**Six-axis arc-welding robot arm with wire feeder**

**Who needs it and why**
- Metalworking shops that weld brackets, frames and seats in two or three shifts.
- They run the robots themselves and pay for every repair and lost hour.
- A mid-priced product: cost matters, but not at the price of early wear.
- Volume: 1,500 a year.

**What it must do**
- Carry 6 kg at the tool. The tool's centre of mass may lie 60 mm beyond the mounting face and 80 mm off its axis.
- Reach 1402 mm from the base's centreline to the wrist centre, and work inward to 450 mm.
- Carry the wire feeder and gas valve on the arm, plus 10 kg of other welding equipment.
- Swing at least 300° on its base. Roll the forearm at least 320°.
- Speeds: base, shoulder and elbow 180°/s; forearm roll and wrist bend 360°/s; tool 540°/s.
- Repeat a position within ±0.1 mm.

**Limits**
- Mass with feeder: 170 kg at most.
- Ahead of the elbow, the forearm is at most 170 mm wide, to enter fixtures.
- Motors total 2600 W on a 200 V supply. The controller cabinet is separate.

**Fits to**
- Floor: four M16 bolts on a 300 mm square.
- Tool: ISO 9409-1-40-4-M6.

**Surroundings and safety**
- Spatter, welding fume and grinding dust, indoors.
- Holds its pose when power fails.
- ISO 10218-1: the base swing is stopped mechanically at full speed, load and reach.
- Welding voltage on the feeder must not reach the arm.

**Upkeep**
- Any motor can be changed on the shop floor with hand tools, without taking the arm apart.
- Grease can be changed from outside.

# The design

**What the shoulder has to hold**

I number the axes J1 to J6 from base to tool. The links follow from the reach: J2 stands 160 mm ahead of J1, the lower arm is 580 mm, and the wrist centre lies 650 mm ahead of J3 and 125 mm above it. Stretched out, that is 160 + 580 + √(650² + 125²) = 1402 mm.

The offset tool alone then asks 6 × 9.81 × 1.42 = 84 N m of J2. With the links, the feeder and 10 kg of extras, I estimate 455 N m, and about 470 when the elbow tips the tray's load forward. That figure sizes the machine.

It also decides where the feeder goes. Feeder, tray and extras weigh about 18 kg. Over the elbow, about 0.56 m from J2, they cost 99 N m. Halfway along the forearm they would sit near 0.95 m and cost 168 N m, bringing J2 to about 525 N m in the stretched pose, and they would roll with J4. So they go over the elbow, on a steel riser and a tray tilted 10°.

**An open arm or a parallel link**

A push rod could keep the J3 drive down on the turret. That saves 7.7 kg at the elbow, or 44 N m at J2. But to work close in, I fold the forearm to within 10° of the lower arm. A parallelogram there keeps only sin 10° = 17% of its leverage. I choose an open chain with the J3 motor and reducer at the elbow. Folded, with the lower arm upright, the wrist centre comes in to 396 mm.

The lower arm stands to the right of the turret, and the elbow brings the forearm back to the middle plane. The reducers' own bearings carry the sideways moment; their tilt ratings must still be checked against a J1 crash stop.

**A waist that cables can pass**

A motor in line with J1 would fill the centre and send the cables round the outside through 340° of travel. Instead I use a hollow cycloidal reducer with the motor 110 mm off centre, through a 24:86 spur pair. The total ratio is 32.54 × 86/24 = 117. A 44 mm bore takes both trunk cables, the welding cable and the gas hose.

The mesh has 0.08 mm of backlash at 86 mm radius. Divided by 32.54 and carried out to 1402 mm, that is 0.04 mm at the wrist. I accept it, but it uses part of the repeatability.

**Six drives against their loads**

Continuous torque is motor torque × ratio × efficiency, 0.8 for cycloidal and 0.7 for strain-wave units, and never above the reducer's rating.

- J1: 900 W, 4.3 × 117 × 0.8 = 402 N m. It works mainly against inertia, with 1200 N m at peak.
- J2: 900 W, 4.3 × 140 × 0.8 = 482 N m against 470. A 500 W motor would give 179.
- J3: 500 W, 1.6 × 121 × 0.8 = 155 N m. I estimate 115 with the forearm stretched out, and nearer 130 when the elbow tips the tray's load forward.
- J4 and J5: 100 W each, 0.32 × 80 × 0.7 = 17.9 N m. The offset tool asks 58.9 × 0.179 = 10.5, and the wrist's own weight a little more.
- J6: the reducer allows 7 N m; the tool asks 58.9 × 0.08 = 4.7.

The motors add up to 2600 W. Every one has a spring-set brake. J2's holds 5 × 140 = 700 N m, J3's 2 × 121 = 242, J4's and J5's 0.35 × 80 = 28 each, and J6's 0.35 × 50 = 17.5.

**A slim forearm with its motors inside**

J6's motor could sit on the wrist, but it is over 80 mm long behind its face and would push the tool outward. I put both wrist motors crosswise in the forearm. One belt drives J5. The other drives a cross shaft on the J5 axis and a pair of mitre gears to J6. The price is that bending J5 also turns J6's input, so the controller must compensate. Over both belt covers the forearm is 150 mm wide.

Four 5 mm leads must therefore pass J4. They run through a guard tube in its hollow reducer, then lie in a loose coil of 2.75 turns. About 0.55 m is free between clamps, so ±180° twists them by some 325° a metre; they bear 360°. A 70 × 100 mm crossed-roller bearing, good for 1160 N m of tilt, carries the forearm.

**Iron low down, aluminium further out**

Weight near J1 costs J2 nothing, so the base is cast iron and the turret ductile iron. Lower arm, elbow, forearm and wrist are A356 aluminium. All six are sand cast: they are cored, and 1,500 a year doesn't carry metal moulds of this size. Seats are milled afterwards, with 3 mm of stock.

Aluminium creeps under small screw heads, so the twelve M8 screws of the J2 ring bear on hard washers. At 20 kN each and a friction of 0.12 they hold 12 × 20,000 × 0.12 × 0.084 = 2.4 kN m, against a peak of 1.44.

The two belt covers are one shape, so 3,000 a year justify die casting. The hood, base lid and elbow cover are moulded PC-ABS with steel bushes under the screws. Flat covers and motor plates are laser cut. Reducers, motors, bearings, belts and mitre gears are bought.

**Stopping an overrun**

A rigid J1 stop would pass the whole shock into the castings. I hang a soft S355 pin under the turret, which meets a tempered block in the base at 172° and bends. I estimate 430 J to absorb, at no more than 29 kN; a crash test must confirm both. The bent pin is scrap, and renewing it means lifting the turret off. J2 and J3 stop on urethane buffers.

**Keeping welding voltage off the arm**

The feeder's case is live. It stands on 4 mm acetal pads with shoulder bushes round its screws. A plate, sleeves and a plastic coupling insulate its motor. The welding cable runs unbroken from the base to the feeder and touches neither connector block.

**Building and mending it**

The base gets its cable tube, stop block and lid. The turret goes on with the J1 reducer already beneath it. Then follow the J1 motor, the J2 drive, the lower arm and the elbow. Forearm and wrist are built on a bench and mounted whole. The harness is plugged in before the covers close on a bed of liquid gasket.

The wrist motors are reached behind the belt covers, and J4's behind the elbow's side and rear covers. J1's motor needs 55 mm of lift to free its shaft and just clears the J2 motor above. The arm must be propped before the J2 or J3 motor comes off, because the brake goes with it. Before release each of these joints needs a lock that bears its full load, 470 N m on J2 and 130 on J3, in whatever pose a dead motor leaves the arm. Where such locks can grip the castings is still to be worked out; the model that follows has none. Joints J1 to J3 have grease plugs on the outside, and so does the wrist's gear room. A gauge in paired 3 mm holes finds each axis's zero again.

**Check against the brief**

- Payload and reach: 1402 mm met. Carrying the payload is to be tested: by estimate J2 has only 2% of holding torque to spare. If the weighed links ask more, J2 needs a higher ratio; 180°/s allows 5000 / 30 = 166.7.
- Inner reach: met, 396 mm.
- Feeder and 10 kg: included in that J2 figure. The tray's strength has yet to be worked out, and holes for the extras added.
- Travel: met, 340° on J1 and 360° on J4.
- Speeds: allowed by the gearing at 210, 420 and 620°/s. J2's motor then turns at 4,900 of its 5,000 rpm. The torque isn't shown: lifting the full load at 180°/s takes 470 × 3.14 / 0.8 = 1,845 W from a 900 W motor, so its short-time curve must be checked.
- Repeatability: to be tested.
- Mass: 152 kg as specified, but my link-by-link sum runs 6% higher, only 5% under 170. The castings must be weighed, and thinned if over.
- Forearm width: met, 150 mm.
- Supply: met, 2600 W at 200 V.
- Floor and tool faces: met, with 18 mm holes on a 300 mm square, and four M6 on a 40 mm circle round a 25 mm pilot.
- Holding without power: met on the brakes' ratings.
- J1 stop, insulation, and sealing against fume and dust: to be tested.
- Motor changes: missed for J2 and J3 until these joints can be locked. The other four motors come out without dismantling the arm; handling to be tested.
- Grease from outside: met for J1 to J3 and the wrist gears; missed for the three strain-wave units, which have no plugs of their own. Before release each needs a filling and a drain plug, and seals that keep the grease off belts and leads; the model that follows has none of these yet.
- Cost: not costed.
- Wear over two or three shifts: not shown. The lives of reducers, bearings, belts and J4's leads must be worked out for a welding cycle.

The spots I watch are the lead twist at J4, the 1.3 mm between the wrist's zero mark and the fork, and the thick places in the castings. I section the first ones there.

design.py (build123d, millimetres) builds the pieces and their assembly, and ends with product, the parts list, where each made piece names the folder of its shop programs. Its other words: bodies: what moves as one, the first standing still; joins: how the copies of a body hold; joints: a tree, each at 0 in the pose drawn; couples: gears, screws, belts and cables; cables: drawn only; order: each copy with the way it comes from, and how far; show: about six seconds of the product at work; stands: false if it is held, hung or bolted down; mounted: what a wall, door or bench holds; carries: the load of its use; yearly: how many are made in a year; spec: the ratings, loads, sizes and flows of such a product; drives: what moves each axis; tools: tool points with their payload; unit: two parts of one bought reducer or screw. Part 1 of 5:

FILE: design.py
"""Six-axis arc-welding robot: 6 kg payload, 1402 mm reach, with a wire feeder over the elbow."""
import math
from functools import cache
from typing import NamedTuple

from build123d import *


UP, DOWN, AHEAD, BACK, LEFT, RIGHT = (0, 0, 1), (0, 0, -1), (1, 0, 0), (-1, 0, 0), (0, 1, 0), (0, -1, 0)


# ---------------------------------------------------------------- Drawing aids

def spot(way, level, a=0, b=0):
    """The point at level on the axis of way; a and b are its other two coordinates, in the order x, y, z."""
    point = [a, b]
    point.insert([abs(w) for w in way].index(1), level)
    return Vector(*point)


def facing(way, level, a=0, b=0):
    return Plane(spot(way, level, a, b), x_dir=LEFT if way[0] else AHEAD, z_dir=way)


def polar(radius, angle):
    return radius * math.cos(math.radians(angle)), radius * math.sin(math.radians(angle))


def ring(d, count, start=0, centre=(0, 0)):
    return [(centre[0] + a, centre[1] + b) for a, b in (polar(d / 2, start + 360 * k / count) for k in range(count))]


def grid(first, second):
    return [(a, b) for a in first for b in second]


def rect(a0, a1, b0, b1, r=0):
    return [(a0, b0, r), (a1, b0, r), (a1, b1, r), (a0, b1, r)]


def mirrored(half):
    """An outline from its half on the positive side of the second coordinate."""
    return [*half, *((c[0], -c[1], *c[2:]) for c in half[::-1] if c[1])]


def inset(corners, by):
    """The outline moved inward all round; rounded corners keep their centres where they can."""
    points = [Vector(c[0], c[1]) for c in corners]
    turn = math.copysign(1, sum(p.cross(q).Z for p, q in zip(points, points[1:] + points[:1])))
    moved = []
    for k, corner in enumerate(corners):
        come, go = (points[k] - points[k - 1]).normalized(), (points[(k + 1) % len(points)] - points[k]).normalized()
        p = points[k] + Vector(0, 0, turn).cross(come + go) * (by / (1 + come.dot(go)))
        r = corner[2] if len(corner) > 2 else 0
        moved.append((p.X, p.Y, r and max(r - by * math.copysign(1, turn * come.cross(go).Z), min(r, 3))))
    return moved


def outline(plane, corners):
    """A sketch through corners (a, b), or (a, b, radius) where the corner is rounded."""
    points, ends = [Vector(c[0], c[1]) for c in corners], []
    for k, corner in enumerate(corners):
        p, r = points[k], corner[2] if len(corner) > 2 else 0
        back, on = (points[k - 1] - p).normalized(), (points[(k + 1) % len(points)] - p).normalized()
        half = math.acos(max(-1, back.dot(on))) / 2
        ends.append((p + back * (r / math.tan(half)), p + (back + on).normalized() * (r / math.sin(half) - r), p + on * (r / math.tan(half))) if r else (p,))
    with BuildSketch(plane) as drawing:
        with BuildLine():
            for here, ahead in zip(ends, ends[1:] + ends[:1]):
                if len(here) == 3:
                    ThreePointArc(*here)
                if (ahead[0] - here[-1]).length > 1e-4:
                    Line(here[-1], ahead[0])
        make_face()
    return drawing.sketch


def sketch(way, level, corners):
    """An outline on the plane that faces way, given in the piece's own coordinates."""
    plane = facing(way, level)
    return outline(plane, [(c[0], c[1] * sum(plane.y_dir), *c[2:]) for c in corners])


def spin(plane, profile, mode=Mode.ADD):
    """Revolves a profile of (radius, height) about the plane's normal."""
    revolve(outline(Plane(plane.origin, plane.x_dir, -plane.y_dir), profile), Axis(plane.origin, plane.z_dir), mode=mode)


def rod(plane, d, length, mode=Mode.ADD, edge=0):
    spin(plane, [(0, 0), (d / 2, 0), (d / 2, length, edge), (0, length)], mode)


def lump(way, level, corners, depth, edge=0, draft=None):
    """A drafted block that stands on its outline, with its far edge rounded."""
    with BuildPart() as block:
        extrude(sketch(way, level, corners), depth, dir=way, taper=DRAFT if draft is None else draft)
        if edge:
            fillet(block.faces().sort_by(Axis((0, 0, 0), way))[-1].edges(), edge)
    return block.part


def room(way, level, corners, depth, edge=4):
    """A cored space with all its edges rounded."""
    with BuildPart() as block:
        extrude(sketch(way, level, corners), depth, dir=way)
        ends = block.faces().sort_by(Axis((0, 0, 0), way))
        fillet(ends[0].edges() + ends[-1].edges(), edge)
    return block.part


def parted(corners, right, left, edge=0):
    """A block drafted both ways from the parting plane y = 0."""
    return [lump(RIGHT, 0, corners, right, edge), lump(LEFT, 0, corners, left, edge)]


# ---------------------------------------------------------------- Machined features

PITCH = {3: 0.5, 4: 0.7, 5: 0.8, 6: 1, 8: 1.25, 10: 1.5, 12: 1.75}  # ISO 261 coarse
TAP_DRILL = {3: 2.5, 4: 3.3, 5: 4.2, 6: 5, 8: 6.8, 10: 8.5, 12: 10.2}
CLEARANCE = {3: 3.4, 4: 4.5, 5: 5.5, 6: 6.6, 8: 9, 10: 11, 12: 13.5}  # ISO 273 medium
HEAD = {3: 5.5, 4: 7, 5: 8.5, 6: 10, 8: 13, 10: 16, 12: 18}  # ISO 4762
COUNTERBORE = {3: 6, 4: 7.5, 5: 10, 6: 11, 8: 14, 10: 17.5}
DRILL_POINT = 140
LEAD_IN = 0.6  # chamfer on seats and spigots


class Holes(NamedTuple):
    """Drilled holes. Each place lies on the face that they start from and looks out of the metal."""
    places: list
    d: float
    depth: float
    thread: float = 0  # size of the tap
    thread_depth: float = 0
    sink: tuple = ()  # diameter and height of a counterbore or spot face over the place
    reamed: bool = False


class Seat(NamedTuple):
    """A round recess under its mouth. One that fits is finished to H7 and has a lead-in."""
    mouth: Plane
    d: float
    depth: float
    fits: bool = False


class Flat(NamedTuple):
    """A milled face: all within the outline is taken away, to a height over the level."""
    way: tuple
    level: float
    corners: list
    height: float = 8


def drilled(way, level, at, d, depth, sink=()):
    return Holes([facing(way, level, *p) for p in at], d, depth, sink=sink)


def bolt_holes(way, level, at, size, grip, sunk=0, sink_d=0):
    return drilled(way, level, at, CLEARANCE[size], grip + 1, (sink_d or COUNTERBORE[size], sunk) if sunk else ())


def tapped(way, level, at, size, length, sink=()):
    return Holes([facing(way, level, *p) for p in at], TAP_DRILL[size], length + 3 * PITCH[size], size, length, sink)


def reamed(way, level, at, d, depth):
    return Holes([facing(way, level, *p) for p in at], d, depth, reamed=True)


def zero_hole(way, level, a, b, depth=7):
    """Each axis has one on either link; at zero a gauge with two pins enters both."""
    return reamed(way, level, [(a, b)], 3, depth)


def keyway(shaft_d, start):
    """On a shaft's +x, for the small key."""
    return Flat(AHEAD, shaft_d / 2 + KEY_OUT - KEY, rect(-KEY / 2, KEY / 2, start, start + KEY_LONG, KEY / 2), KEY - KEY_OUT + 0.2)


def seat(way, mouth, floor, d, centre=(0, 0), fits=False):
    return Seat(facing(way, mouth, *centre), d, abs(mouth - floor), fits)


def ring_seat(way, level, bore, centre=(0, 0), spare=0.4):
    """For an O-ring of that bore, which the grease presses outward; one that lies round a spigot needs more room to spare."""
    return Seat(facing(way, level, *centre), bore + 2 * CORD + spare, SQUEEZED)


def cutter(feature):
    """The room that one hole or seat takes, hanging from z = 0."""
    r = feature.d / 2
    if isinstance(feature, Seat):
        lead = [(r, -LEAD_IN), (r + LEAD_IN, 0)] if feature.fits else [(r, 0)]
        profile = [(0, -feature.depth), (r, -feature.depth), *lead, (0, 0)]
    elif not r:
        profile = [(0, 0), (feature.sink[0] / 2, 0), (feature.sink[0] / 2, feature.sink[1]), (0, feature.sink[1])]
    else:
        profile = [(0, -feature.depth - r / math.tan(math.radians(DRILL_POINT / 2))), (r, -feature.depth)]
        if feature.thread:
            profile += [(r, -feature.thread_depth), (feature.thread / 2, -feature.thread_depth)]
            r = feature.thread / 2
        wide, high = feature.sink or (2 * r, 0.5)
        profile += [*([(r, 0), (wide / 2, 0)] if feature.sink else []), (wide / 2, high), (0, high)]
    with BuildPart() as tool:
        spin(Plane.XY, profile)
    return tool.part


def machine(*features):
    """Cuts flats, seats and holes into the piece that is being built."""
    for feature in features:
        if isinstance(feature, Flat):
            extrude(sketch(feature.way, feature.level, feature.corners), feature.height, dir=feature.way, mode=Mode.SUBTRACT)
        else:
            tool = cutter(feature)
            with Locations(*(p.location for p in ([feature.mouth] if isinstance(feature, Seat) else feature.places))):
                add(tool, mode=Mode.SUBTRACT)


def through(way, level, at, d, depth):
    """Plain holes of a cut or bought piece."""
    with Locations(*(facing(way, level, *p).location for p in at)):
        Cylinder(d / 2, depth, align=(Align.CENTER, Align.CENTER, Align.MAX), mode=Mode.SUBTRACT)


# ---------------------------------------------------------------- Sizes: links

SHOULDER_AHEAD, SHOULDER_HIGH = 160, 430
ARM_LENGTH, ELBOW_OFFSET, FOREARM_LENGTH, WRIST_LENGTH = 580, 125, 650, 100
J2_CENTRE = (SHOULDER_AHEAD, SHOULDER_HIGH)
AT_J2 = Pos(SHOULDER_AHEAD, 0, SHOULDER_HIGH)  # origin of the lower arm
AT_J3 = AT_J2 * Pos(0, 0, ARM_LENGTH)  # origin of the elbow
AT_J5 = AT_J3 * Pos(FOREARM_LENGTH, 0, ELBOW_OFFSET)  # origin of forearm and wrist
J4_CENTRE = (0, ELBOW_OFFSET)

DRAFT = 1.2  # sand castings and mouldings
STOCK = 3  # on cast faces that are machined
PLAY = 0.04  # a side, between the rings of a bought unit
SLIP = 0.02  # off the diameter of a spigot in its H7 seat
SLOT_PLAY, SLOT_RUN = 0.04, 0.5  # of a dowel in its slot: across, and to each end
DOWEL_TIGHT, DOWEL_SUNK = 0.02, 0.5  # a dowel that is pressed into its link: interference, and how far it stays off the floor of the carrier's hole
DIAMOND_HEAD_D, DIAMOND_LAND, DIAMOND_WAIST = 3.96, 1.2, 2.8  # the J4 pin bears on two lands, and is relieved along the carrier's radius
COVER_T = 3  # plates and moulded walls
CORD, SQUEEZED = 2, 1.5  # O-rings between flat faces
K5 = {8: 0.004, 55: 0.008}  # on a bearing's journal; its outer ring slides in H7
KEY, KEY_LONG, KEY_OUT = 3, 10, 1.2  # ISO 773, the size that the small motors' shafts come with, in all pulleys and mitre gears; it stands so far out of its shaft
LIMITER_D, LIMITER_RIM = {4: 6, 5: 7}, 1  # steel bushes take the screws' force in the plastic covers


# ---------------------------------------------------------------- Sizes: bought drives

class Bolts(NamedTuple):
    circle: float
    count: int
    size: int
    start: float = 0

    def at(self, centre=(0, 0), turn=0):
        return ring(self.circle, self.count, self.start + turn, centre)


class Dowel(NamedTuple):
    """ISO 2338: half of it is pressed into a carrier, and half slides into the link. Those of J4 (a diamond pin) and J5 are pressed into the link, and slide into the carrier."""
    d: float
    length: float
    radius: float
    angle: float = 0

    def hole(self, way, level, centre=(0, 0), tight=0):
        return reamed(way, level, ring(2 * self.radius, 1, self.angle, centre), self.d - tight, self.length / 2 + 1)

    def slot(self, way, level, centre=(0, 0)):
        """It runs along the radius: the spigot alone centres the carrier, and the dowel only clocks it."""
        r, deep = (self.d + SLOT_PLAY) / 2, self.length / 2 + 1
        corners = [Vector(a, b).rotate(Axis.Z, self.angle) for a, b, _ in rect(self.radius - r - SLOT_RUN, self.radius + r + SLOT_RUN, -r, r)]
        return Flat(way, level - deep * sum(way), around(centre, [(p.X, p.Y, r) for p in corners]), deep)


class Reducer(NamedTuple):
    """A gear unit; all but that of J4 have their own main bearing. The carrier's face is at z = 0."""
    name: str
    ratio: float
    grams: int
    input_grams: int
    length: float
    nose_d: float  # the carrier's spigot
    nose: float
    race_d: float
    body_d: float  # the case's spigot
    flange_d: float
    flange: tuple
    case_bolts: Bolts
    carrier_bolts: Bolts
    dowel: Dowel
    input_d: float
    bore_from: float = 0


class Servo(NamedTuple):
    """An AC servo motor with brake and absolute encoder. Its face is at z = 0, and its shaft points to +z."""
    name: str
    grams: int
    frame: float
    pilot_d: float
    pilot: float
    bolts: Bolts
    flange: float
    notch: float
    stator: float  # distances from the face to the end of each section
    brake: float
    encoder: float
    encoder_d: float
    shaft_d: float
    shaft: float
    key: float  # width of its ISO 773 key
    plug: float


J1_GEAR = Reducer("hollow cycloidal reducer size 50C, 32.54:1, 490 N m", 32.54, 14600, 800, 72, 150, 10, 146, 182, 222, (28, 52),
                  Bolts(204, 8, 10, 22.5), Bolts(110, 9, 10, 30), Dowel(10, 24, 55, 10), 70)
J2_GEAR = Reducer("cycloidal reducer size 60N, 141:1, 600 N m", 141, 8900, 270, 65, 105, 8, 124, 150, 183, (32, 56),
                  Bolts(168, 16, 8, 11.25), Bolts(80, 8, 10, 22.5), Dowel(8, 20, 40), 32)
J3_GEAR = Reducer("cycloidal reducer size 20E, 121:1, 167 N m", 121, 4700, 125, 65, 90, 6, 96, 124, 146, (16, 36),
                  Bolts(135, 12, 6, 15), Bolts(62, 6, 10, 30), Dowel(8, 20, 31), 24)
J4_GEAR = Reducer("hollow strain wave reducer size 20, 50:1, 25 N m, with input bearings, without output bearing", 50, 1100, 230, 54, 70, 32, 60, 74, 92, (40, 50),
                  Bolts(84, 8, 4, 22.5), Bolts(60, 8, 5, 22.5), Dowel(4, 10, 30), 30)
J5_GEAR = Reducer("strain wave reducer size 17, 80:1, 22 N m, with input shaft on two ball bearings", 80, 900, 25, 34, 38, 4, 44, 56, 79, (28, 34),
                  Bolts(71, 8, 3, 22.5), Bolts(26, 6, 5, 30), Dowel(4, 10, 8), 8, 9)
J6_GEAR = Reducer("strain wave reducer size 14, 50:1, 7 N m", 50, 520, 32, 34, 31, 4, 40, 56, 73, (24, 31),
                  Bolts(65, 6, 4), Bolts(18, 8, 3, 22.5), Dowel(4, 10, 12), 8, 14)
CYCLOIDAL = (J1_GEAR, J2_GEAR, J3_GEAR)
PILOT, COLLAR = 3, 3  # depth of a carrier's seat; rise of the collar on an input shaft
J1_RING, J2_RING, J3_RING, MOTOR_RING = 80, 52, 42, 105  # O-rings under the carriers, inside their screws, and under the J1 motor
J4_SHOULDER_D, J5_INPUT_BEARINGS = 76, (10, 26)  # on the carrier, behind the J4 bearing; in the carrier and in the case
WASHER = (10.5, 20, 2)  # ISO 7089 M10, under the J3 carrier's screws
CASE_WASHER = (8.4, 16, 1.6)  # ISO 7089 M8, 300 HV, under the J2 case's screws

LARGE = Servo("AC servo motor 200 V 900 W, 4.3 N m, 5000 rpm at most, 24 V brake of 5 N m, absolute encoder", 7000, 130, 110, 6, Bolts(145, 4, 8, 45), 12, 25, 108, 146, 180, 84, 22, 55, 6, 24)
MEDIUM = Servo("AC servo motor 200 V 500 W, 1.6 N m, 4500 rpm at most, 24 V brake of 2 N m, absolute encoder", 3000, 80, 70, 3, Bolts(90, 4, 6, 45), 8, 15, 88, 122, 146, 60, 16, 35, 5, 16)
SMALL = Servo("AC servo motor 200 V 100 W, 0.32 N m, 6000 rpm at most, 24 V brake of 0.35 N m, absolute encoder", 900, 60, 50, 3, Bolts(70, 4, 4, 45), 6, 10, 46, 64, 82, 44, 8, 21, KEY, 10)
KEY_HIGH = 2.5  # over the two larger shafts
MOTOR_SEAL = (26, 37, 7)  # DIN 3760; the large motor's nose has a seat for it, and that of J1, which closes the grease room, comes with it

# J1 spur stage
MODULE, PINION_TEETH, WHEEL_TEETH, BACKLASH = 2, 24, 86, 0.04  # off each wheel's teeth
J1_MOTOR_ANGLE = 64
J1_MOTOR_AT = polar(MODULE * (PINION_TEETH + WHEEL_TEETH) / 2, J1_MOTOR_ANGLE)
J1_MOTOR_FACE = 188  # the motor lifts out under that of J2
PINION_Z, PINION_WIDE, PINION_LONG, PINION_HUB_D, PINION_SCREW = 142, 22, 38, 40, 28
WHEEL_Z, WHEEL_WIDE, WHEEL_WEB, WHEEL_BORE, WHEEL_RIM_D = 144, 18, 7, 62, 150
WHEEL_BOLTS = Bolts(74, 6, 5)
SLEEVE_FLANGE_D, SLEEVE_BORE = 86, 56

# Toothed belts, HTD 3M, 6 wide
BELT_PITCH, BELT_WIDE, BELT_BACK, PITCH_LINE = 3, 6, 1.3, 0.38
SMALL_PULLEY, LARGE_PULLEY = 30, 48
PULLEY_HUB, PULLEY_SCREW, PULLEY_WIDE, PULLEY_RIM, PULLEY_GAP = 6, 4, 10, 1, 5  # the gap lies between motor face and hub
PULLEY_KEY = 1  # from the hub's end
J4_SPAN = 62.4  # belt 243-3M
J5_SPAN, J6_SPAN = ((length - SMALL_PULLEY * BELT_PITCH) / 2 for length in (462, 633))
PLATE_T, BELT_SLACK, BELT_TAKE_UP = 4, 3, 1.5  # a motor's plate slides so far in and out

# Mitre gears in the wrist
MITRE_MODULE, MITRE_TEETH, MITRE_MOUNT, MITRE_HUB_D, MITRE_SCREW, MITRE_KEY, MITRE_BACKLASH = 1, 25, 23.5, 20, 19, 12.5, 0.05

# ---------------------------------------------------------------- Sizes: base

FOOT, FOOT_T, FOOT_CORNER, FLOOR_BOLTS = 173, 28, 22, grid((-150, 150), (-150, 150))
DATUM, DATUM_HALF, DATUM_HIGH = 181, 90, 25  # locating pads on the right and in front
DRUM_R, DRUM_TOP, DRUM_WALL = 167, 143, 8
DECK_UNDER, DECK_TOP, J1_FACE = 46, 62, 66
BOX_REAR, BOX_HALF, BOX_TOP, BOX_WALL = -290, 110, 128, 7
BOX_PLAN = mirrored([(-96, 135), (-150, BOX_HALF + 1.5, 120), (BOX_REAR - STOCK - 1, BOX_HALF + 1.5, 10)])
LID_PLAN, LID_HIGH = rect(BOX_REAR + 1, -184, -BOX_HALF + 1, BOX_HALF - 1, 10), 35  # low enough for the turret's raw underside to pass 4 over it
LID_SCREWS = grid((-274, -199), (-94, 94))
LID_OPENING = rect(-274, -199, -80, 80, 12)
SOCKET_WINDOW = rect(-82, 82, 26, 112, 10)
SOCKET_PLATE = rect(-100, 100, 10, 124, 6)
SOCKET_PLATE_SCREWS = grid((-92, 92), (20, 67, 114))
SOCKETS, SOCKET_CUT, SOCKET_SCREWS = [(56, 69), (-10, 69)], (35, 66), grid((-16, 16), (-41.5, 41.5))  # size 10B industrial connectors, upright
WELDING_AT, WELDING_CUT, WELDING_SCREWS = (-62, 90), 23, grid((-14.5, 14.5), (-14.5, 14.5))  # size 20 round connector
GAS_INLET, GAS_INLET_D = (-62, 46), 14
POWER_TRUNK_D, SIGNAL_TRUNK_D, ARM_POWER_D, ARM_SIGNAL_D, WELDING_D, HOSE_D = 15, 11, 13, 9, 8, 8
PLINTH, PLINTH_HIGH = 2.5, 22
EARTH_AT, EARTH_FACE, LUG_T = (-228, 2), 22, 1
TUBE_D, TUBE_BORE, TUBE_COLLAR_D, TUBE_COLLAR, TUBE_TOP = 52, 44, 76, 4, 182  # the carrier traps the collar
DRAIN_Z, DRAIN_GROOVE_D, DRAIN_GROOVE, DRAIN_HOLES = 55, 69, 4, ring(62, 3, 90)  # the J1 grease leaves through the tube's collar
# J1 stop: a ductile pin under the turret meets a steel block in the drum at 172 degrees, and bends. At full speed, reach and load it takes the 430 J
# of arm and rotor within 19 mm, or 8 degrees, at 29 kN or less, and is then renewed; it would take 660 J before it slips over the block
J1_STOP_R, STOP_TIP, STOP_FACE, STOP_FLOOR = 134, 85, 150, 188  # heights of the pin's tip, and of the mouth and the floor of its seat
STOP_SHANK_D, STOP_ROOT_D, STOP_TIP_D, STOP_FILLET = 32, 25, 16, 3  # the taper spreads the bend
STOP_GROOVE_Z, STOP_GROOVE_D, STOP_GROOVE = 165, 30, 8  # for the set screw that keeps it in
STOP_BLOCK_AT, STOP_BLOCK, STOP_TOOTH, STOP_BLOCK_SCREWS = (-133, 0, 63), (28, 88, 18), (20, 36), grid((0,), (-30, 30))  # foot; thickness and height of the tooth
STOP_PAD_TOP, STOP_PAD = 69, rect(6 - DRUM_R, -106, -62, 62, 10)  # the block's foot is let into it
STOP_BLOCK_PLAN = rect(-STOP_BLOCK[0] / 2, STOP_BLOCK[0] / 2, -STOP_BLOCK[1] / 2, STOP_BLOCK[1] / 2, STOP_BLOCK[0] / 2)


def around(centre, points):
    """Points, or the corners of an outline, moved to a centre."""
    return [(centre[0] + a, centre[1] + b, *r) for a, b, *r in points]


BASE_SOLE = Flat(DOWN, 0, rect(-320, 210, -210, 210, 20))
BASE_CARRIER_HOLES = bolt_holes(DOWN, DECK_UNDER + 1, J1_GEAR.carrier_bolts.at(), 10, J1_FACE - DECK_UNDER + STOCK + PILOT, 3, 20)
BASE_FLOOR_HOLES = drilled(UP, FOOT_T - 2, FLOOR_BOLTS, 18, FOOT_T, (32, 4))  # for M16 bolts
BASE_PAD = seat(UP, J1_FACE + PILOT + STOCK + 1, J1_FACE + PILOT, 190)
BASE_SEATS = [seat(UP, J1_FACE + PILOT, J1_FACE, J1_GEAR.nose_d, fits=True), ring_seat(UP, J1_FACE, J1_RING), seat(UP, J1_FACE - SQUEEZED, J1_FACE - TUBE_COLLAR, TUBE_COLLAR_D + 1),
              seat(UP, J1_FACE - TUBE_COLLAR, J1_FACE - TUBE_COLLAR - DRAIN_GROOVE, DRAIN_GROOVE_D), seat(UP, J1_FACE - TUBE_COLLAR - DRAIN_GROOVE, DECK_UNDER - 1, TUBE_D, fits=True)]
BASE_STOP_POCKET = Flat(UP, STOP_BLOCK_AT[2], around(STOP_BLOCK_AT, inset(STOP_BLOCK_PLAN, -0.15)))
BASE_STOP_HOLES = tapped(UP, STOP_BLOCK_AT[2], around(STOP_BLOCK_AT, STOP_BLOCK_SCREWS), 10, STOP_BLOCK_AT[2] - DECK_UNDER + 4)
BASE_DOWEL_SLOT = J1_GEAR.dowel.slot(UP, J1_FACE)
BASE_DRAIN_HOLE = Holes([facing(LEFT, DRUM_R, 0, DRAIN_Z)], TAP_DRILL[12], DRUM_R - 30, 12, 15)
BASE_ZERO_HOLE = zero_hole(AHEAD, DRUM_R + 2, 0, DRUM_TOP - 11)
BASE_EARTH_HOLE = tapped(UP, EARTH_FACE, [EARTH_AT], 6, 11, (20, 4))
BASE_LID_FACE = Flat(UP, BOX_TOP, rect(BOX_REAR - 20, -181, -BOX_HALF - 20, BOX_HALF + 20, 12))
BASE_LID_HOLES = tapped(UP, BOX_TOP, LID_SCREWS, 5, 14)
BASE_REAR_FACE = Flat(BACK, BOX_REAR, rect(-BOX_HALF - 20, BOX_HALF + 20, -20, BOX_TOP + 20, 12))
BASE_REAR_HOLES = tapped(BACK, BOX_REAR, SOCKET_PLATE_SCREWS, 5, 14)
BASE_DATUMS = [Flat(way, level, rect(-DATUM_HALF - 16, DATUM_HALF + 16, -16, DATUM_HIGH + 16, 12)) for way, level in ((AHEAD, DATUM), (RIGHT, -DATUM))]

# ---------------------------------------------------------------- Sizes: turret

RING_R, RING_UNDER, HUB_R = 177, 148, 113
J1_FLANGE = J1_FACE + J1_GEAR.flange[1]
GEAR_ROOM_TOP, FLOOR, WALL = 166, 177, 6
COLUMN_RIGHT, COLUMN_LEFT, HOUSING_R, HOUSING_RIM = 45, 16, 104, -66
J2_FACE, J2_MOTOR_FACE = -16, 18
COLUMN = [(62, 171), (164, 171), (256, 392), (160, 440), (62, 440)]
SIDE_FACE, SIDE_TOP = -172, 279
SIDE_BOX = [(-184, 170, 8), (170, 170, 6), (170, 226, 6), (68, SIDE_TOP, 8), (-184, SIDE_TOP, 8)]
SIDE_BOX_PLAN = [(-200, 10), (-200, SIDE_FACE), (162, SIDE_FACE, 44), (166, 10)]
SIDE_CORNER_WALL = 12  # the core follows the box's round front corner
SIDE_COVER = [(-173, 184, 11), (114, 184, 11), (114, 242, 11), (64, 268, 11), (12, 268, 11), (2, 248, 8), (-30, 248, 8), (-40, 268, 11), (-173, 268, 11)]
SIDE_OPENING = [(-157, 199, 8), (99, 199, 8), (99, 233, 8), (60, 253, 8), (22, 253, 8), (12, 233, 8), (-40, 233, 8), (-50, 253, 8), (-157, 253, 8)]
SIDE_COVER_SCREWS = [(-165, 192), (-30, 191), (106, 192), (106, 237), (58, 260), (-14, 240), (-60, 260), (-165, 260)]
REAR_TOP = 278
REAR_PLAN = [(-198, -COLUMN_RIGHT, 6), (42, -COLUMN_RIGHT, 11), (42, 29, 3), (-21, 29, 6), (-21, 152, 10), (-130, 152, 40), (-198, 104, 24)]
REAR_OPENING = [(-180, -28, 10), (24, -28, 10), (24, 14, 10), (-38, 14, 8), (-38, 134, 10), (-124, 134, 24), (-180, 94, 12)]
HOOD_SCREWS = [(-188, -36), (-116, -36), (-188, 92), (-116, 142.5), (-30, 142.5), (35, -8)]
HOOD_HUMP = [(-104, 0), (-36, 33, 4), (34, 33, 5), (35, 0)]  # side view, over the rim
HOOD_HUMP_PLAN = [(-120, -44), (29, -44, 5), (29, 26, 5), (-24, 26, 5), (-24, 135, 8), (-120, 135)]
CONDUIT_D, CONDUIT_Y, FITTING_D = 42, -132, 48
SIDE_SLOPE = math.degrees(math.atan2(SIDE_TOP - 226, 170 - 68))
FITTING_LEAN, FITTING_GRIP = 15, 8  # the conduit bows out over the arm's ribs
LOWER_FITTING = Plane(Pos(86, CONDUIT_Y, 256) * Rot(0, SIDE_SLOPE, 0) * Rot(FITTING_LEAN, 0, 0))
BUFFER_D, BUFFER_LONG, BUFFER_STUD = 30, 30, 10
REAR_STOP, FRONT_STOP = (-160, -103, 286), (158, -110, 216)
BOARD_AT, BOARD_SIZE, BOARD_SCREWS, BOARD_T, BOSS_TOP = (-106, 80), (70, 50), grid((-30, 30), (-20, 20)), 1.6, 190
BOARD_BOSS, UNIT_BOSS = (10, 9), (14, 11)  # across foot and top of the bosses under the board, and under battery and block
BOARD_PLUGS = [(14, -14), (-14, -14)]  # from the battery, and to the encoders
BATTERY_AT, BATTERY, BATTERY_SCREWS = (-134, 36), (40, 20, 54), grid((-27, 27), (0,))
TURRET_BLOCK_AT, TURRET_BLOCK, BLOCK_SCREWS, BLOCK_EAR = (-116, -7), (90, 50, 24), grid((-51, 51), (0,)), 4
TRUNK_PLUG, LEAD_PLUG, BLOCK_ROW, PLUG_PITCH = (30, 20, 24), (12, 12, 16), 13, 18  # one row for power and brakes, one for the encoders
RIGHT_EYE, LEFT_EYE, EYE_THREAD = (-14, -162, 274), (-112, 168, REAR_TOP), 21  # for DIN 580 M12 lifting eyes; the third thread is in the transport lug
LEFT_EYE_END = LEFT_EYE[1] + 17  # of its boss
LUG_FACE, LUG_EYE = 227, (-9, 287)  # it takes half of the robot's weight, across its thread, on an M12 swivel hoist ring rated 0.3 t
TRANSPORT_LUG = rect(192, LUG_FACE + STOCK, LUG_EYE[1] - 18, LUG_EYE[1] + 18, 6)
LUG_RIGHT, LUG_LEFT = 38, 20  # from the parting
LUG_BACKING = rect(LUG_FACE - EYE_THREAD - 14, LUG_FACE, LUG_EYE[1] - 36, LUG_EYE[1] + 14, 6)  # behind its thread
J1_INLET_Z = 174
GROMMET_D, GROMMET_BORES = 18, (6.5, 8.5)
TURRET_GROMMETS = grid((-78, -50), (222, 248))
TUBE_SEAL, J2_SEAL, J3_SEAL = (TUBE_D, 68, 8), (J2_GEAR.input_d, 47, 7), (J3_GEAR.input_d, 40, 7)  # DIN 3760: shaft, bore, width

TURRET_HUB_FACE = seat(DOWN, J1_FLANGE - STOCK - 1, J1_FLANGE, 2 * HUB_R + 70)
TURRET_J1_SEAT = seat(DOWN, J1_FLANGE, GEAR_ROOM_TOP, J1_GEAR.body_d, fits=True)
TURRET_CASE_HOLES = tapped(DOWN, J1_FLANGE, J1_GEAR.case_bolts.at(turn=J1_MOTOR_ANGLE), 10, 20)
TURRET_J1_STOP_SEATS = [seat(DOWN, RING_UNDER - 2, STOP_FACE, STOP_SHANK_D + 5, (J1_STOP_R, 0)), seat(DOWN, STOP_FACE, STOP_FLOOR, STOP_SHANK_D, (J1_STOP_R, 0), True)]
TURRET_J1_STOP_HOLE = tapped(AHEAD, RING_R, [(0, STOP_GROOVE_Z)], 6, RING_R - J1_STOP_R - STOP_GROOVE_D / 2 + 2)
STOP_BOSS = [(J1_STOP_R - 26, 170), (160, 170), (171, STOP_FLOOR + 8), (J1_STOP_R - 26, STOP_FLOOR + 8, 6)]  # over the seat of the J1 stop
TURRET_J2_SEATS = [seat(RIGHT, HOUSING_RIM - STOCK - 1, HOUSING_RIM, 2 * HOUSING_R + 8, J2_CENTRE), seat(RIGHT, HOUSING_RIM, J2_FACE - PILOT, J2_GEAR.flange_d + 3, J2_CENTRE),
                   seat(RIGHT, J2_FACE - PILOT, J2_FACE, J2_GEAR.nose_d, J2_CENTRE, True), ring_seat(RIGHT, J2_FACE, J2_RING, J2_CENTRE),
                   seat(RIGHT, J2_FACE + SQUEEZED, -3, J2_RING - 2, J2_CENTRE)]
TURRET_SIDE_RECESS = Flat(RIGHT, SIDE_FACE + COVER_T, SIDE_COVER, 5)
TURRET_DOWEL_SLOT = J2_GEAR.dowel.slot(RIGHT, J2_FACE, J2_CENTRE)
TURRET_SIDE_HOLES = tapped(RIGHT, SIDE_FACE + COVER_T, SIDE_COVER_SCREWS, 5, 13)
TURRET_J2_MOTOR_SEATS = [seat(LEFT, J2_MOTOR_FACE + STOCK + 1, J2_MOTOR_FACE, 2 * HOUSING_R - 6, J2_CENTRE), seat(LEFT, J2_MOTOR_FACE, J2_MOTOR_FACE - 7, LARGE.pilot_d, J2_CENTRE, True),
                         seat(LEFT, J2_MOTOR_FACE - 7, 0, J2_SEAL[1], J2_CENTRE, True), seat(LEFT, 0, -4, 42, J2_CENTRE)]
TURRET_CARRIER_HOLES = bolt_holes(LEFT, 0, J2_GEAR.carrier_bolts.at(J2_CENTRE), 10, -J2_FACE, J2_MOTOR_FACE - 6)
TURRET_J2_MOTOR_HOLES = tapped(LEFT, J2_MOTOR_FACE, LARGE.bolts.at(J2_CENTRE), 8, 16)
TURRET_GROMMET_HOLES = drilled(LEFT, 152, TURRET_GROMMETS, GROMMET_D, 12)
TURRET_RIM = Flat(UP, REAR_TOP, [(-215, -47, 11), (43, -47, 11), (43, 45, 11), (-5, 45, 11), (-5, 192, 11), (-215, 192, 11)], 16)
TURRET_HOOD_HOLES = tapped(UP, REAR_TOP, HOOD_SCREWS, 5, 12)
TURRET_J1_MOTOR_PAD = Flat(UP, J1_MOTOR_FACE, rect(J1_MOTOR_AT[0] - 67, J1_MOTOR_AT[0] + 85, J1_MOTOR_AT[1] - 67, J1_MOTOR_AT[1] + 85, 11), 6)
MOTOR_RING_SEAT = J1_MOTOR_FACE - LARGE.pilot - SQUEEZED
TURRET_J1_MOTOR_SEATS = [seat(UP, J1_MOTOR_FACE, MOTOR_RING_SEAT, LARGE.pilot_d, J1_MOTOR_AT, True), seat(UP, MOTOR_RING_SEAT, PINION_Z - 4, 58, J1_MOTOR_AT),
                         seat(UP, PINION_Z - 4, J1_MOTOR_FACE - LARGE.shaft - 2, LARGE.shaft_d + 8, J1_MOTOR_AT)]
TURRET_J1_MOTOR_HOLES = tapped(UP, J1_MOTOR_FACE, LARGE.bolts.at(J1_MOTOR_AT), 8, 15)
TURRET_TUBE_SEATS = [seat(DOWN, GEAR_ROOM_TOP, GEAR_ROOM_TOP + TUBE_SEAL[2], TUBE_SEAL[1], fits=True), seat(DOWN, GEAR_ROOM_TOP + TUBE_SEAL[2], FLOOR + 6, TUBE_D + 3)]
TURRET_BOARD_HOLES = tapped(UP, BOSS_TOP, around(BOARD_AT, BOARD_SCREWS), 3, 9, (20, 4))
TURRET_UNIT_HOLES = tapped(UP, BOSS_TOP, around(BATTERY_AT, BATTERY_SCREWS) + around(TURRET_BLOCK_AT, BLOCK_SCREWS), 4, 10, (20, 4))
TURRET_REAR_STOP_PAD = Flat(UP, REAR_STOP[2], rect(REAR_STOP[0] - 36, REAR_STOP[0] + 36, REAR_STOP[1] - 36, -30, 11), 6)
TURRET_REAR_STOP_HOLE = tapped(UP, REAR_STOP[2], [REAR_STOP[:2]], 8, 21)
TURRET_CROWN = Flat(UP, SHOULDER_HIGH + HOUSING_R - 1, rect(SHOULDER_AHEAD - 36, SHOULDER_AHEAD + 36, -44, 30, 11))
TURRET_GREASE_HOLES = [Holes([facing(UP, TURRET_CROWN.level, SHOULDER_AHEAD, -8)], TAP_DRILL[8], 79, 8, 11),  # down to the room behind the J2 seal
                       Holes([facing(LEFT, J1_MOTOR_AT[1] + 65, J1_MOTOR_AT[0], J1_INLET_Z)], TAP_DRILL[8], 39, 8, 11, (14, 10))]  # into the pinion's room
TURRET_EYE_HOLES = [tapped(UP, RIGHT_EYE[2], [RIGHT_EYE[:2]], 12, EYE_THREAD, (32, 4)), tapped(UP, LEFT_EYE[2], [LEFT_EYE[:2]], 12, EYE_THREAD)]
TURRET_LUG_FACE = Flat(AHEAD, LUG_FACE, around(LUG_EYE, rect(-42, 42, -28, 28, 11)), STOCK + 1)
TURRET_LUG_HOLE = tapped(AHEAD, LUG_FACE, [LUG_EYE], 12, EYE_THREAD)
TURRET_ZERO_HOLES = [zero_hole(AHEAD, RING_R, 0, RING_UNDER + 8), zero_hole(AHEAD, SHOULDER_AHEAD + HOUSING_R - 1, HOUSING_RIM + 8, SHOULDER_HIGH, 6)]
TURRET_FRONT_STOP_HOLE = tapped(AHEAD, FRONT_STOP[0], [FRONT_STOP[1:]], 8, 15, (BUFFER_D + 2, 10))
TURRET_FITTING_SEATS = [Seat(LOWER_FITTING.offset(18), FITTING_D + 6, 18), Seat(LOWER_FITTING, FITTING_D, 11, True)]

# ---------------------------------------------------------------- Sizes: lower arm, from J2

ARM_PARTING = -108
# z, rear, front, outer face, inner face, radius of the outer edges
ARM_ROWS = [(-52, -76, 76, -99, -79, 5), (0, -90, 84, -112, -78, 9), (50, -96, 73, -138, -78, 12), (100, -104, 52, -161, -82, 14),
            (150, -109, 36, -173, -94, 15), (200, -110, 30, -175, -98, 15), (255, -110, 28, -175, -98, 15), (310, -110, 27, -175, -98, 15),
            (365, -110, 26, -175, -98, 15), (415, -109, 25, -175, -96, 15), (465, -104, 30, -163, -82, 14), (515, -91, 41, -139, -70, 12),
            (565, -75, 54, -113, -68, 9), (612, -54, 46, -97.5, -68, 5)]
ARM_OPENINGS = [[(-60, -110), (52, -110), (62, 0, 80), (48, 62, 80), (11, 135, 14), (-79, 135, 14), (-72, 0, 80)],
                [(-89, 445, 16), (7, 445, 16), (24, 520, 80), (42, 580, 80), (42, 660), (-46, 660), (-54, 580, 80), (-70, 520, 80)],
                rect(-70, -16, 268, 342, 14)]  # the last lies under the cover, and opens onto the conduit between its clips
ARM_COVER, ARM_COVER_SCREWS = rect(-94, 8, 186, 420, 11), grid((-85, -1), (196, 303, 410))
ARM_TUNNEL = [(-70, 110), (2, 110), (2, 146, 20), (19, 190, 40), (15, 400, 40), (-1, 432, 20), (-1, 470), (-76, 470), (-79, 434, 20), (-99, 400, 40), (-99, 190, 40), (-71, 146, 20)]
ARM_HUB_FACE, ARM_FLOOR, ARM_ROOF, ARM_OUTER = -96, -107, -164, -175
ARM_FLOOR_LINE = [(-210, -120), (ARM_HUB_FACE, -120), (ARM_HUB_FACE, 105, 150), (ARM_FLOOR, 165, 150), (ARM_FLOOR, 440, 120), (ARM_HUB_FACE, 520, 120), (ARM_HUB_FACE, 670), (-210, 670)]
ARM_BRIDGE = [(-215, 100), (-154, 100), (ARM_ROOF, 180, 20), (ARM_ROOF, 410, 20), (-154, 480), (-215, 480)]
ARM_J2_FACE, ARM_HUB_R, ARM_TOP_R = J2_FACE - J2_GEAR.flange[1], 100, 76
J3_FACE = -66
J3_CENTRE = (0, ARM_LENGTH)
FRONT_BUMPER, REAR_BUMPER = (38, ARM_PARTING, 482), (-89, ARM_PARTING, 522)
CLIP_X, CLIP_Y, CLIP_ZS, CLIP_SCREWS, CLIP_THREAD = -45, -137, (245, 365), grid((-21, 21), (0,)), 12
ARM_CLIP_SCREWS = [p for z in CLIP_ZS for p in around((CLIP_X, z), CLIP_SCREWS)]

ARM_J2_SEATS = [seat(LEFT, ARM_J2_FACE + STOCK + 1, ARM_J2_FACE, 2 * ARM_HUB_R + 24), seat(LEFT, ARM_J2_FACE, -84, J2_GEAR.body_d, fits=True)]
ARM_J3_SEATS = [seat(LEFT, J3_FACE + PILOT + STOCK + 1, J3_FACE + PILOT, 2 * ARM_TOP_R + 10, J3_CENTRE), seat(LEFT, J3_FACE + PILOT, J3_FACE, J3_GEAR.nose_d, J3_CENTRE, True),
                ring_seat(LEFT, J3_FACE, J3_RING, J3_CENTRE)]
ARM_BOLTS = [at for k, at in enumerate(J2_GEAR.case_bolts.at()) if k not in (1, 2, 6, 7)]  # four lie under the ribs
ARM_CASE_HOLES = bolt_holes(RIGHT, -87, ARM_BOLTS, 8, ARM_J2_FACE + 87, 75, CASE_WASHER[1] + 1)
ARM_CARRIER_HOLES = bolt_holes(RIGHT, -85, J3_GEAR.carrier_bolts.at(J3_CENTRE), 10, J3_FACE + 85, 40, WASHER[1] + 1)
ARM_DOWEL_SLOT = J3_GEAR.dowel.slot(LEFT, J3_FACE, J3_CENTRE)
ARM_ZERO_HOLES = [zero_hole(AHEAD, ARM_HUB_R + 3, -84, 0), zero_hole(BACK, -ARM_TOP_R, J3_FACE - 4, ARM_LENGTH)]
ARM_GREASE_HOLES = [Holes([facing(RIGHT, ARM_HUB_FACE, *centre)], TAP_DRILL[8], depth, 8, length) for centre, depth, length in (((0, 0), 18, 13), (J3_CENTRE, 26, 11))]
ARM_CLIP_HOLES = bolt_holes(RIGHT, ARM_OUTER + 5, ARM_CLIP_SCREWS, 5, ARM_ROOF - ARM_OUTER - 5, 6)
ARM_COVER_RECESS = Flat(RIGHT, ARM_OUTER + COVER_T, ARM_COVER, 5)
ARM_COVER_HOLES = tapped(RIGHT, ARM_OUTER + COVER_T, ARM_COVER_SCREWS, 4, ARM_ROOF - ARM_OUTER - COVER_T + 2)
ARM_BUMPERS = {AHEAD: FRONT_BUMPER, BACK: REAR_BUMPER}
ARM_BUMPER_PADS = [Flat(LEFT, y - 19, rect(*sorted((x, x + 24 * way[0])), z - 28, z + 28, 11), 56) for way, (x, y, z) in ARM_BUMPERS.items()]
ARM_BUMPER_HOLES = [tapped(way, at[0], [at[1:]], 8, 13) for way, at in ARM_BUMPERS.items()]

# ---------------------------------------------------------------- Sizes: elbow, from J3

WING_FACE, ELBOW_COVER_DEEP, ELBOW_WALL = -163, 12, 7
WING = [(-69, 197, 10), (-69, 158, 10), (85, 67, 14), (162, 67, 10), (162, 197, 10)]  # at its open side
ELBOW_COVER = inset(WING, -0.5)
ELBOW_COVER_SCREWS = [(148, 81), (148, 183), (-10, 183), (-55, 183), (-8, 138), (94, 81)]
ELBOW_REAR, ELBOW_HALF, ELBOW_FRONT, BARREL_R = -82, 54, 168, 70
BAND_R, BAND_LONG, BAND_BLEND = 72, 16, 5  # the raised band on both sides of the J4 seam
ELBOW_BOX = [(ELBOW_REAR - STOCK, 77, 8), (84, 77, 20), (102, 60, 10), (158, 60, 10), (158, 177, 10), (ELBOW_REAR - STOCK, 177, 8)]
ELBOW_ROOM = [(-73, 85, 6), (88, 85, 20), (106, 68, 6), (150, 68, 6), (150, 169, 6), (-73, 169, 6)]
ELBOW_BOSS_R, ELBOW_RIM, J3_MOTOR_FACE = 83, -45, 22
J3_FLANGE = J3_FACE + J3_GEAR.flange[1]
J4_FACE, ELBOW_INNER = ELBOW_FRONT - PILOT, 151
NIP = 0.3  # left open under the J4 carrier and under the clamp ring, so that their screws bear on the rings of the J4 bearing alone
J4_FLOOR = J4_FACE - NIP
REAR_WINDOW, REAR_COVER = rect(-38, 38, 85, 167, 12), rect(-51, 51, 79, 175, 8)
REAR_COVER_SCREWS = grid((-44.5, 44.5), (98, 156))

J4_SPACERS, SPACER_LONG, SPACER_STUD = grid((-26,), (ELBOW_OFFSET - 30, ELBOW_OFFSET + 30)), 30, 8
J4_MOTOR_FACE = ELBOW_INNER - SPACER_LONG - PLATE_T
RISER_AT, RISER_SECTION, RISER_FACE, RISER_FOOT_T = (45, -87), (80, 60, 3, 6), 196, 6
RISER_FOOT = rect(-80, 89, -121, -53, 4)
RISER_SCREWS = around(RISER_AT, grid((-27, 3), (-13, 13)))
WING_SLOPE = math.degrees(math.atan2(158 - 67, 85 + 69))
UPPER_FITTING = Plane((46, CONDUIT_Y, 90.5), LEFT, (-math.sin(math.radians(WING_SLOPE)), 0, -math.cos(math.radians(WING_SLOPE))))
ELBOW_GROMMETS = grid((66, 96), (108, 138))
ELBOW_BLOCK_AT, ELBOW_BLOCK, ELBOW_BLOCK_SCREWS, ELBOW_BLOCK_THREAD = (-14, 129), (108, 50, 14), grid((-40, 40), (0,)), 11  # inside the left wall
LEAD_D, LEAD_CLAMP, LEAD_CLAMP_FOOT, LEAD_CLAMP_THREAD = 5, (11.6, 20, 10), 17, 9  # bore, outside and length of the clamps that squeeze the four leads of J5 and J6
ELBOW_CLAMP_AT = (81, ELBOW_OFFSET)  # on the J4 axis, on a standoff from the left wall
J3_STOP_ANGLE, J3_STOP_HALF = 81, 17  # the front bumper meets a pad under the wing

ELBOW_J3_SEATS = [seat(RIGHT, ELBOW_RIM - 1, J3_FLANGE, J3_GEAR.flange_d + 2), seat(RIGHT, J3_FLANGE, 2, J3_GEAR.body_d, fits=True)]
ELBOW_CASE_HOLES = tapped(RIGHT, J3_FLANGE, J3_GEAR.case_bolts.at(), 6, 17)
ELBOW_SIDE_FACE = Flat(RIGHT, WING_FACE, inset(WING, -16))
ELBOW_COVER_HOLES = tapped(RIGHT, WING_FACE, ELBOW_COVER_SCREWS, 4, 11)
ELBOW_MOTOR_SEATS = [seat(LEFT, J3_MOTOR_FACE + STOCK + 1, J3_MOTOR_FACE, 140), seat(LEFT, J3_MOTOR_FACE, J3_MOTOR_FACE - 4, MEDIUM.pilot_d, fits=True),
                     seat(LEFT, J3_MOTOR_FACE - 4, 6, J3_SEAL[1], fits=True), seat(LEFT, 6, 1, 34)]
ELBOW_MOTOR_HOLES = tapped(LEFT, J3_MOTOR_FACE, MEDIUM.bolts.at(), 6, 14)
ELBOW_GREASE_HOLE = Holes([facing(LEFT, J3_MOTOR_FACE, 0, -54)], TAP_DRILL[8], 22, 8, 11)
ELBOW_GROMMET_HOLES = drilled(LEFT, ELBOW_HALF, ELBOW_GROMMETS, GROMMET_D, 10)
ELBOW_BLOCK_HOLES = bolt_holes(LEFT, ELBOW_HALF, around(ELBOW_BLOCK_AT, ELBOW_BLOCK_SCREWS), 4, ELBOW_WALL)
ELBOW_CLAMP_HOLE = bolt_holes(LEFT, ELBOW_HALF, [ELBOW_CLAMP_AT], 5, ELBOW_WALL)
ELBOW_ZERO_HOLES = [zero_hole(BACK, -ELBOW_BOSS_R, -36, 0, 6), zero_hole(UP, 197.5, ELBOW_FRONT - 8, 0)]
ELBOW_J4_SEATS = [seat(AHEAD, ELBOW_FRONT + STOCK + 4, ELBOW_FRONT, 2 * BARREL_R + 32, J4_CENTRE), seat(AHEAD, ELBOW_FRONT, J4_FLOOR, J4_GEAR.nose_d, J4_CENTRE, True),
                  seat(AHEAD, J4_FLOOR, ELBOW_INNER - 3, 38, J4_CENTRE)]
ELBOW_J4_HOLES = drilled(AHEAD, J4_FLOOR, J4_GEAR.carrier_bolts.at(J4_CENTRE), CLEARANCE[J4_GEAR.carrier_bolts.size], J4_FLOOR - ELBOW_INNER + 2)
ELBOW_DOWEL_HOLE = J4_GEAR.dowel.hole(AHEAD, J4_FLOOR, J4_CENTRE, DOWEL_TIGHT)
ELBOW_SPACER_HOLES = tapped(AHEAD, ELBOW_FRONT, J4_SPACERS, 5, ELBOW_FRONT - ELBOW_INNER + 3)
ELBOW_SPOT_FACES = Holes([facing(BACK, ELBOW_INNER, *p) for p in J4_GEAR.carrier_bolts.at(J4_CENTRE) + J4_SPACERS], 0, 0, sink=(18, 3))
ELBOW_REAR_FACE = Flat(BACK, ELBOW_REAR, rect(-70, 70, 66, 192, 11))
ELBOW_REAR_HOLES = tapped(BACK, ELBOW_REAR, REAR_COVER_SCREWS, 4, 11)
ELBOW_RISER_PAD = Flat(UP, RISER_FACE, rect(-95, 94, -126, -48, 11))
ELBOW_RISER_HOLES = tapped(UP, RISER_FACE, RISER_SCREWS, 6, 16)
ELBOW_FITTING_SEATS = [Seat(UPPER_FITTING.offset(4), FITTING_D + 6, 4), Seat(UPPER_FITTING, FITTING_D, 11, True)]

# ---------------------------------------------------------------- Sizes: forearm, from the wrist centre

BARREL_REAR, BARREL_FRONT, BARREL_WALL = ELBOW_FRONT + 1 - FOREARM_LENGTH, -376, 7
J4_FLANGE = J4_FACE + J4_GEAR.flange[1] - FOREARM_LENGTH
BARREL_WEB = J4_FLANGE + 17
# x, half width, half height, fullness
FOREARM_ROWS = [(-388, 51, 51, 2), (-362, 51, 51, 2), (-332, 53, 55, 2.2), (-290, 56, 62, 2.6), (-240, 56, 61, 2.7), (-190, 55, 55, 3), (-140, 52, 49, 3.2), (-95, 48, 42, 3.2)]
FOREARM_ROOM_ROWS = [(-395, 44, 44, 2), (-362, 44, 44, 2), (-332, 43, 48, 2.4), (-290, 42, 54, 3), (-240, 42, 53, 3), (-190, 42, 47, 3.6), (-140, 42, 42, 4), (-80, 40, 39, 4)]
CHEEK_FACE, CHEEK_R, FORK_HALF = 57, 46, 44.3
CHEEK = [(-345, 42, 6), (-312, 42, 8), (-294, 50, 20), (CHEEK_R, 45, 44.5)]  # upper half
FORK_ROOT, FORK_SCOOP = -74, 1.47  # the scoop runs back so far for each millimetre of height
FORK_MILLED, FORK_CUTS = 45.3, ((25, -86), (0, -55))  # clearance cuts skim the cheeks where the wrist swings, and needn't clean up: half width; height and rear end of each
SIDE_COVER_FLANGE, SIDE_COVER_HIGH = 4, 18
BELT_COVER = [(-336, 36, 14), (33.5, 33.5, 33)]  # the raised part, upper half
CHEEK_SCREWS = [(x, side * z) for x, z in ((-284, 43), (-208, 42.5), (-132, 41.5), (-56, 40)) for side in (1, -1)]
BELT_FLOOR, BELT_ROOM = 50, rect(-324, -46, -32.5, 32.5, 11)
MOTOR_PLATE, MOTOR_PLATE_SCREWS, MOTOR_WINDOW = rect(-50, 47, -30, 30, 8), grid((-40.5, 40.5), (-19, 19)), rect(-34, 35, -32, 32, 6)
GUARD_D, GUARD_BORE, GUARD_COLLAR_D, GUARD_COLLAR, GUARD_LONG = 20, 18, 36, 3, 118  # the J4 case traps the collar
COIL_R, COIL_TURNS, COIL_PITCH, COIL_LEAD_IN, COIL_END = (30, 25), 2.75, 16, 0.6, -332  # the leads' loop from the guard tube to their clamp: it winds and unwinds as J4 turns
CLAMP_PAD = -COIL_R[1] - LEAD_CLAMP_FOOT  # inside the right wall
J5_FACE = CHEEK_FACE - J5_GEAR.length
WRIST_BEARING, SHAFT_BEARING, BEARING_RIM, FLOAT = (55, 72, 9), (8, 16, 5), (18, 1.1), 0.015  # 6811 and flanged F688; the 6811 floats in its cheek
J4_BEARING, J4_SPACER_D, J4_SPACER, J4_BEARING_STEP = (70, 100, 13), 78, 12, 93.5  # crossed-roller ring RB7013
J4_BEARING_X = ELBOW_FRONT + J4_SPACER - FOREARM_LENGTH
CLAMP_RING_D, CLAMP_RING_T, CLAMP_RING_BOLTS = 122, 8, Bolts(112, 8, 4, 22.5)  # tightened crosswise to 2 N m, it presses the split outer ring shut with 20 kN
J4_BEARING_MOUTH = J4_BEARING_X + NIP

FOREARM_J4_SEATS = [seat(BACK, BARREL_REAR - STOCK - 1, BARREL_REAR, 2 * BARREL_R + 28), seat(BACK, J4_FLANGE - STOCK - 1, J4_FLANGE, J4_BEARING_STEP),
                    seat(BACK, J4_FLANGE, J4_FLANGE + 5, J4_GEAR.body_d, fits=True), seat(BACK, J4_FLANGE + 5, J4_FLANGE + 5 + GUARD_COLLAR, GUARD_COLLAR_D + 1),
                    seat(BACK, J4_FLANGE + 5 + GUARD_COLLAR, BARREL_WEB + 1, GUARD_D, fits=True)]
FOREARM_J4_HOLES = tapped(BACK, J4_FLANGE, J4_GEAR.case_bolts.at(), 4, 12)
FOREARM_J4_BEARING_SEATS = [seat(BACK, BARREL_REAR, J4_BEARING_MOUTH, CLAMP_RING_D + 2), seat(BACK, J4_BEARING_MOUTH, J4_BEARING_X + J4_BEARING[2], J4_BEARING[1], fits=True),
                            seat(BACK, J4_BEARING_X + J4_BEARING[2], J4_BEARING_X + J4_BEARING[2] + 7, J4_BEARING_STEP)]
FOREARM_RING_HOLES = tapped(BACK, J4_BEARING_MOUTH, CLAMP_RING_BOLTS.at(), 4, 10)
FOREARM_CLAMP_HOLE = bolt_holes(RIGHT, 6 - CHEEK_FACE, [(COIL_END, 0)], 5, CHEEK_FACE - 6 + CLAMP_PAD, 6)
FOREARM_SIDES = {way: [Flat(way, way[1] * CHEEK_FACE, rect(-358, 62, -62, 62, 11)), Flat(way, way[1] * BELT_FLOOR, BELT_ROOM)] for way in (LEFT, RIGHT)}
FOREARM_SIDE_HOLES = {way: [tapped(way, way[1] * CHEEK_FACE, CHEEK_SCREWS, 4, 8), tapped(way, way[1] * BELT_FLOOR, around((-span, 0), MOTOR_PLATE_SCREWS), 4, 11)]
                      for way, span in ((LEFT, J5_SPAN), (RIGHT, J6_SPAN))}
FOREARM_FORK = {way: [Flat(way, way[2] * level, rect(rear, CHEEK_R + 24, -FORK_MILLED, FORK_MILLED, 11), CHEEK_R + STOCK - level) for level, rear in FORK_CUTS] for way in (UP, DOWN)}
J5_FLANGE = J5_FACE + J5_GEAR.flange[0]
FOREARM_J5_SEATS = [seat(LEFT, CHEEK_FACE, J5_FLANGE, J5_GEAR.flange_d + 0.6), seat(LEFT, J5_FLANGE, FORK_HALF - 1, J5_GEAR.body_d, fits=True)]
FOREARM_J5_HOLES = tapped(LEFT, J5_FLANGE, J5_GEAR.case_bolts.at(), 3, 8)
FOREARM_BEARING_SEAT = seat(RIGHT, -CHEEK_FACE, 1 - FORK_HALF, WRIST_BEARING[1] + FLOAT, fits=True)
FOREARM_ZERO_HOLES = [zero_hole(UP, BAND_R, BARREL_REAR + 13, 0), zero_hole(UP, CHEEK_R, 0, -51, 6)]

# ---------------------------------------------------------------- Sizes: wrist, from its centre

WRIST_R, WRIST_HALF, WRIST_TOP, NECK_R, NOSE_R, NOSE_END = 44, 43, 45, 38, 43, -87
WRIST_PAD = (20, 26)  # half length and half width of the flat pad on top
J6_FACE, WRIST_WEB = -85, 15
J6_FLANGE = J6_FACE + J6_GEAR.flange[1]
TRUNNION_SPIGOT_D, TRUNNION_FLANGE_D, TRUNNION_SEAT, BEARING_Y = 36, 59, 37, 45
TRUNNION_BOLTS, TRUNNION_JACKS = Bolts(46, 4, 3, 45), Bolts(46, 2, 4)  # inside the bearing's bore; screws in the jacking threads draw trunnion and bearing out
CROSS_SEAL, TRUNNION_LAND_D = (10, SHAFT_BEARING[1], 4), 14  # DIN 3760; it keeps the mitre gears' grease off the J6 belt
SLEEVE_SPIGOT_D, SLEEVE_RIM_D, SLEEVE_SEAT, SLEEVE_END, SHIM_T, SLEEVE_BOLTS = 28, 46, 42, 46, 0.5, Bolts(37, 3, 3)  # round the J6 input; the shim sets the mesh
CROSS_SHAFT_FROM, CROSS_SHAFT_TO = 11, BELT_FLOOR + SMALL.shaft
FLANGE_D, FLANGE_DISC, FLANGE_HUB_D, FLANGE_LONG = 86, (3, 12), 40, 17  # heights from the tool face
TOOL_RIM_D, TOOL_PILOT_D, TOOL_PILOT, TOOL_BOLTS = 50, 25, 6, Bolts(40, 4, 6, 45)  # ISO 9409-1-40-4-M6

WRIST_J5_SEATS = [seat(LEFT, WRIST_HALF + STOCK + 1, WRIST_HALF, 2 * WRIST_R + 20), seat(LEFT, WRIST_HALF, J5_FACE + 2, J5_GEAR.body_d + 1),
                  seat(LEFT, J5_FACE + 2, J5_FACE, J5_GEAR.nose_d, fits=True)]
WRIST_TRUNNION_SEATS = [seat(RIGHT, -WRIST_HALF - STOCK - 1, -WRIST_HALF, 2 * WRIST_R + 20), seat(RIGHT, -WRIST_HALF, -TRUNNION_SEAT, TRUNNION_FLANGE_D + 1.4),
                        ring_seat(RIGHT, -TRUNNION_SEAT, TRUNNION_SPIGOT_D, spare=1.2), seat(RIGHT, SQUEEZED - TRUNNION_SEAT, WRIST_WEB, TRUNNION_SPIGOT_D, fits=True)]
WRIST_CARRIER_HOLES = bolt_holes(RIGHT, WRIST_WEB + 4, J5_GEAR.carrier_bolts.at(), 5, J5_FACE - WRIST_WEB - 4, 5, 9)
WRIST_DOWEL_HOLE = J5_GEAR.dowel.hole(LEFT, J5_FACE, tight=DOWEL_TIGHT)
WRIST_TRUNNION_HOLES = tapped(RIGHT, -TRUNNION_SEAT, TRUNNION_BOLTS.at(), 3, 8)
WRIST_J6_SEATS = [seat(DOWN, NOSE_END - STOCK - 1, NOSE_END, 2 * NOSE_R + 22), seat(DOWN, NOSE_END, J6_FLANGE, J6_GEAR.flange_d + 1),
                  seat(DOWN, J6_FLANGE, J6_FLANGE + 4, J6_GEAR.body_d, fits=True), seat(DOWN, J6_FLANGE + 4, SHIM_T - SLEEVE_SEAT, SLEEVE_RIM_D + 1),
                  seat(DOWN, SHIM_T - SLEEVE_SEAT, -4, SLEEVE_SPIGOT_D, fits=True)]
WRIST_J6_HOLES = tapped(DOWN, J6_FLANGE, J6_GEAR.case_bolts.at(), 4, 10)
WRIST_SLEEVE_HOLES = tapped(DOWN, SHIM_T - SLEEVE_SEAT, SLEEVE_BOLTS.at(), 3, 8)
WRIST_GREASE_HOLES = [Holes([facing(way, level, 0, 0)], TAP_DRILL[6], abs(level) - 15, 6, 9) for way, level in ((BACK, -WRIST_R), (UP, WRIST_TOP))]  # inlet and outlet
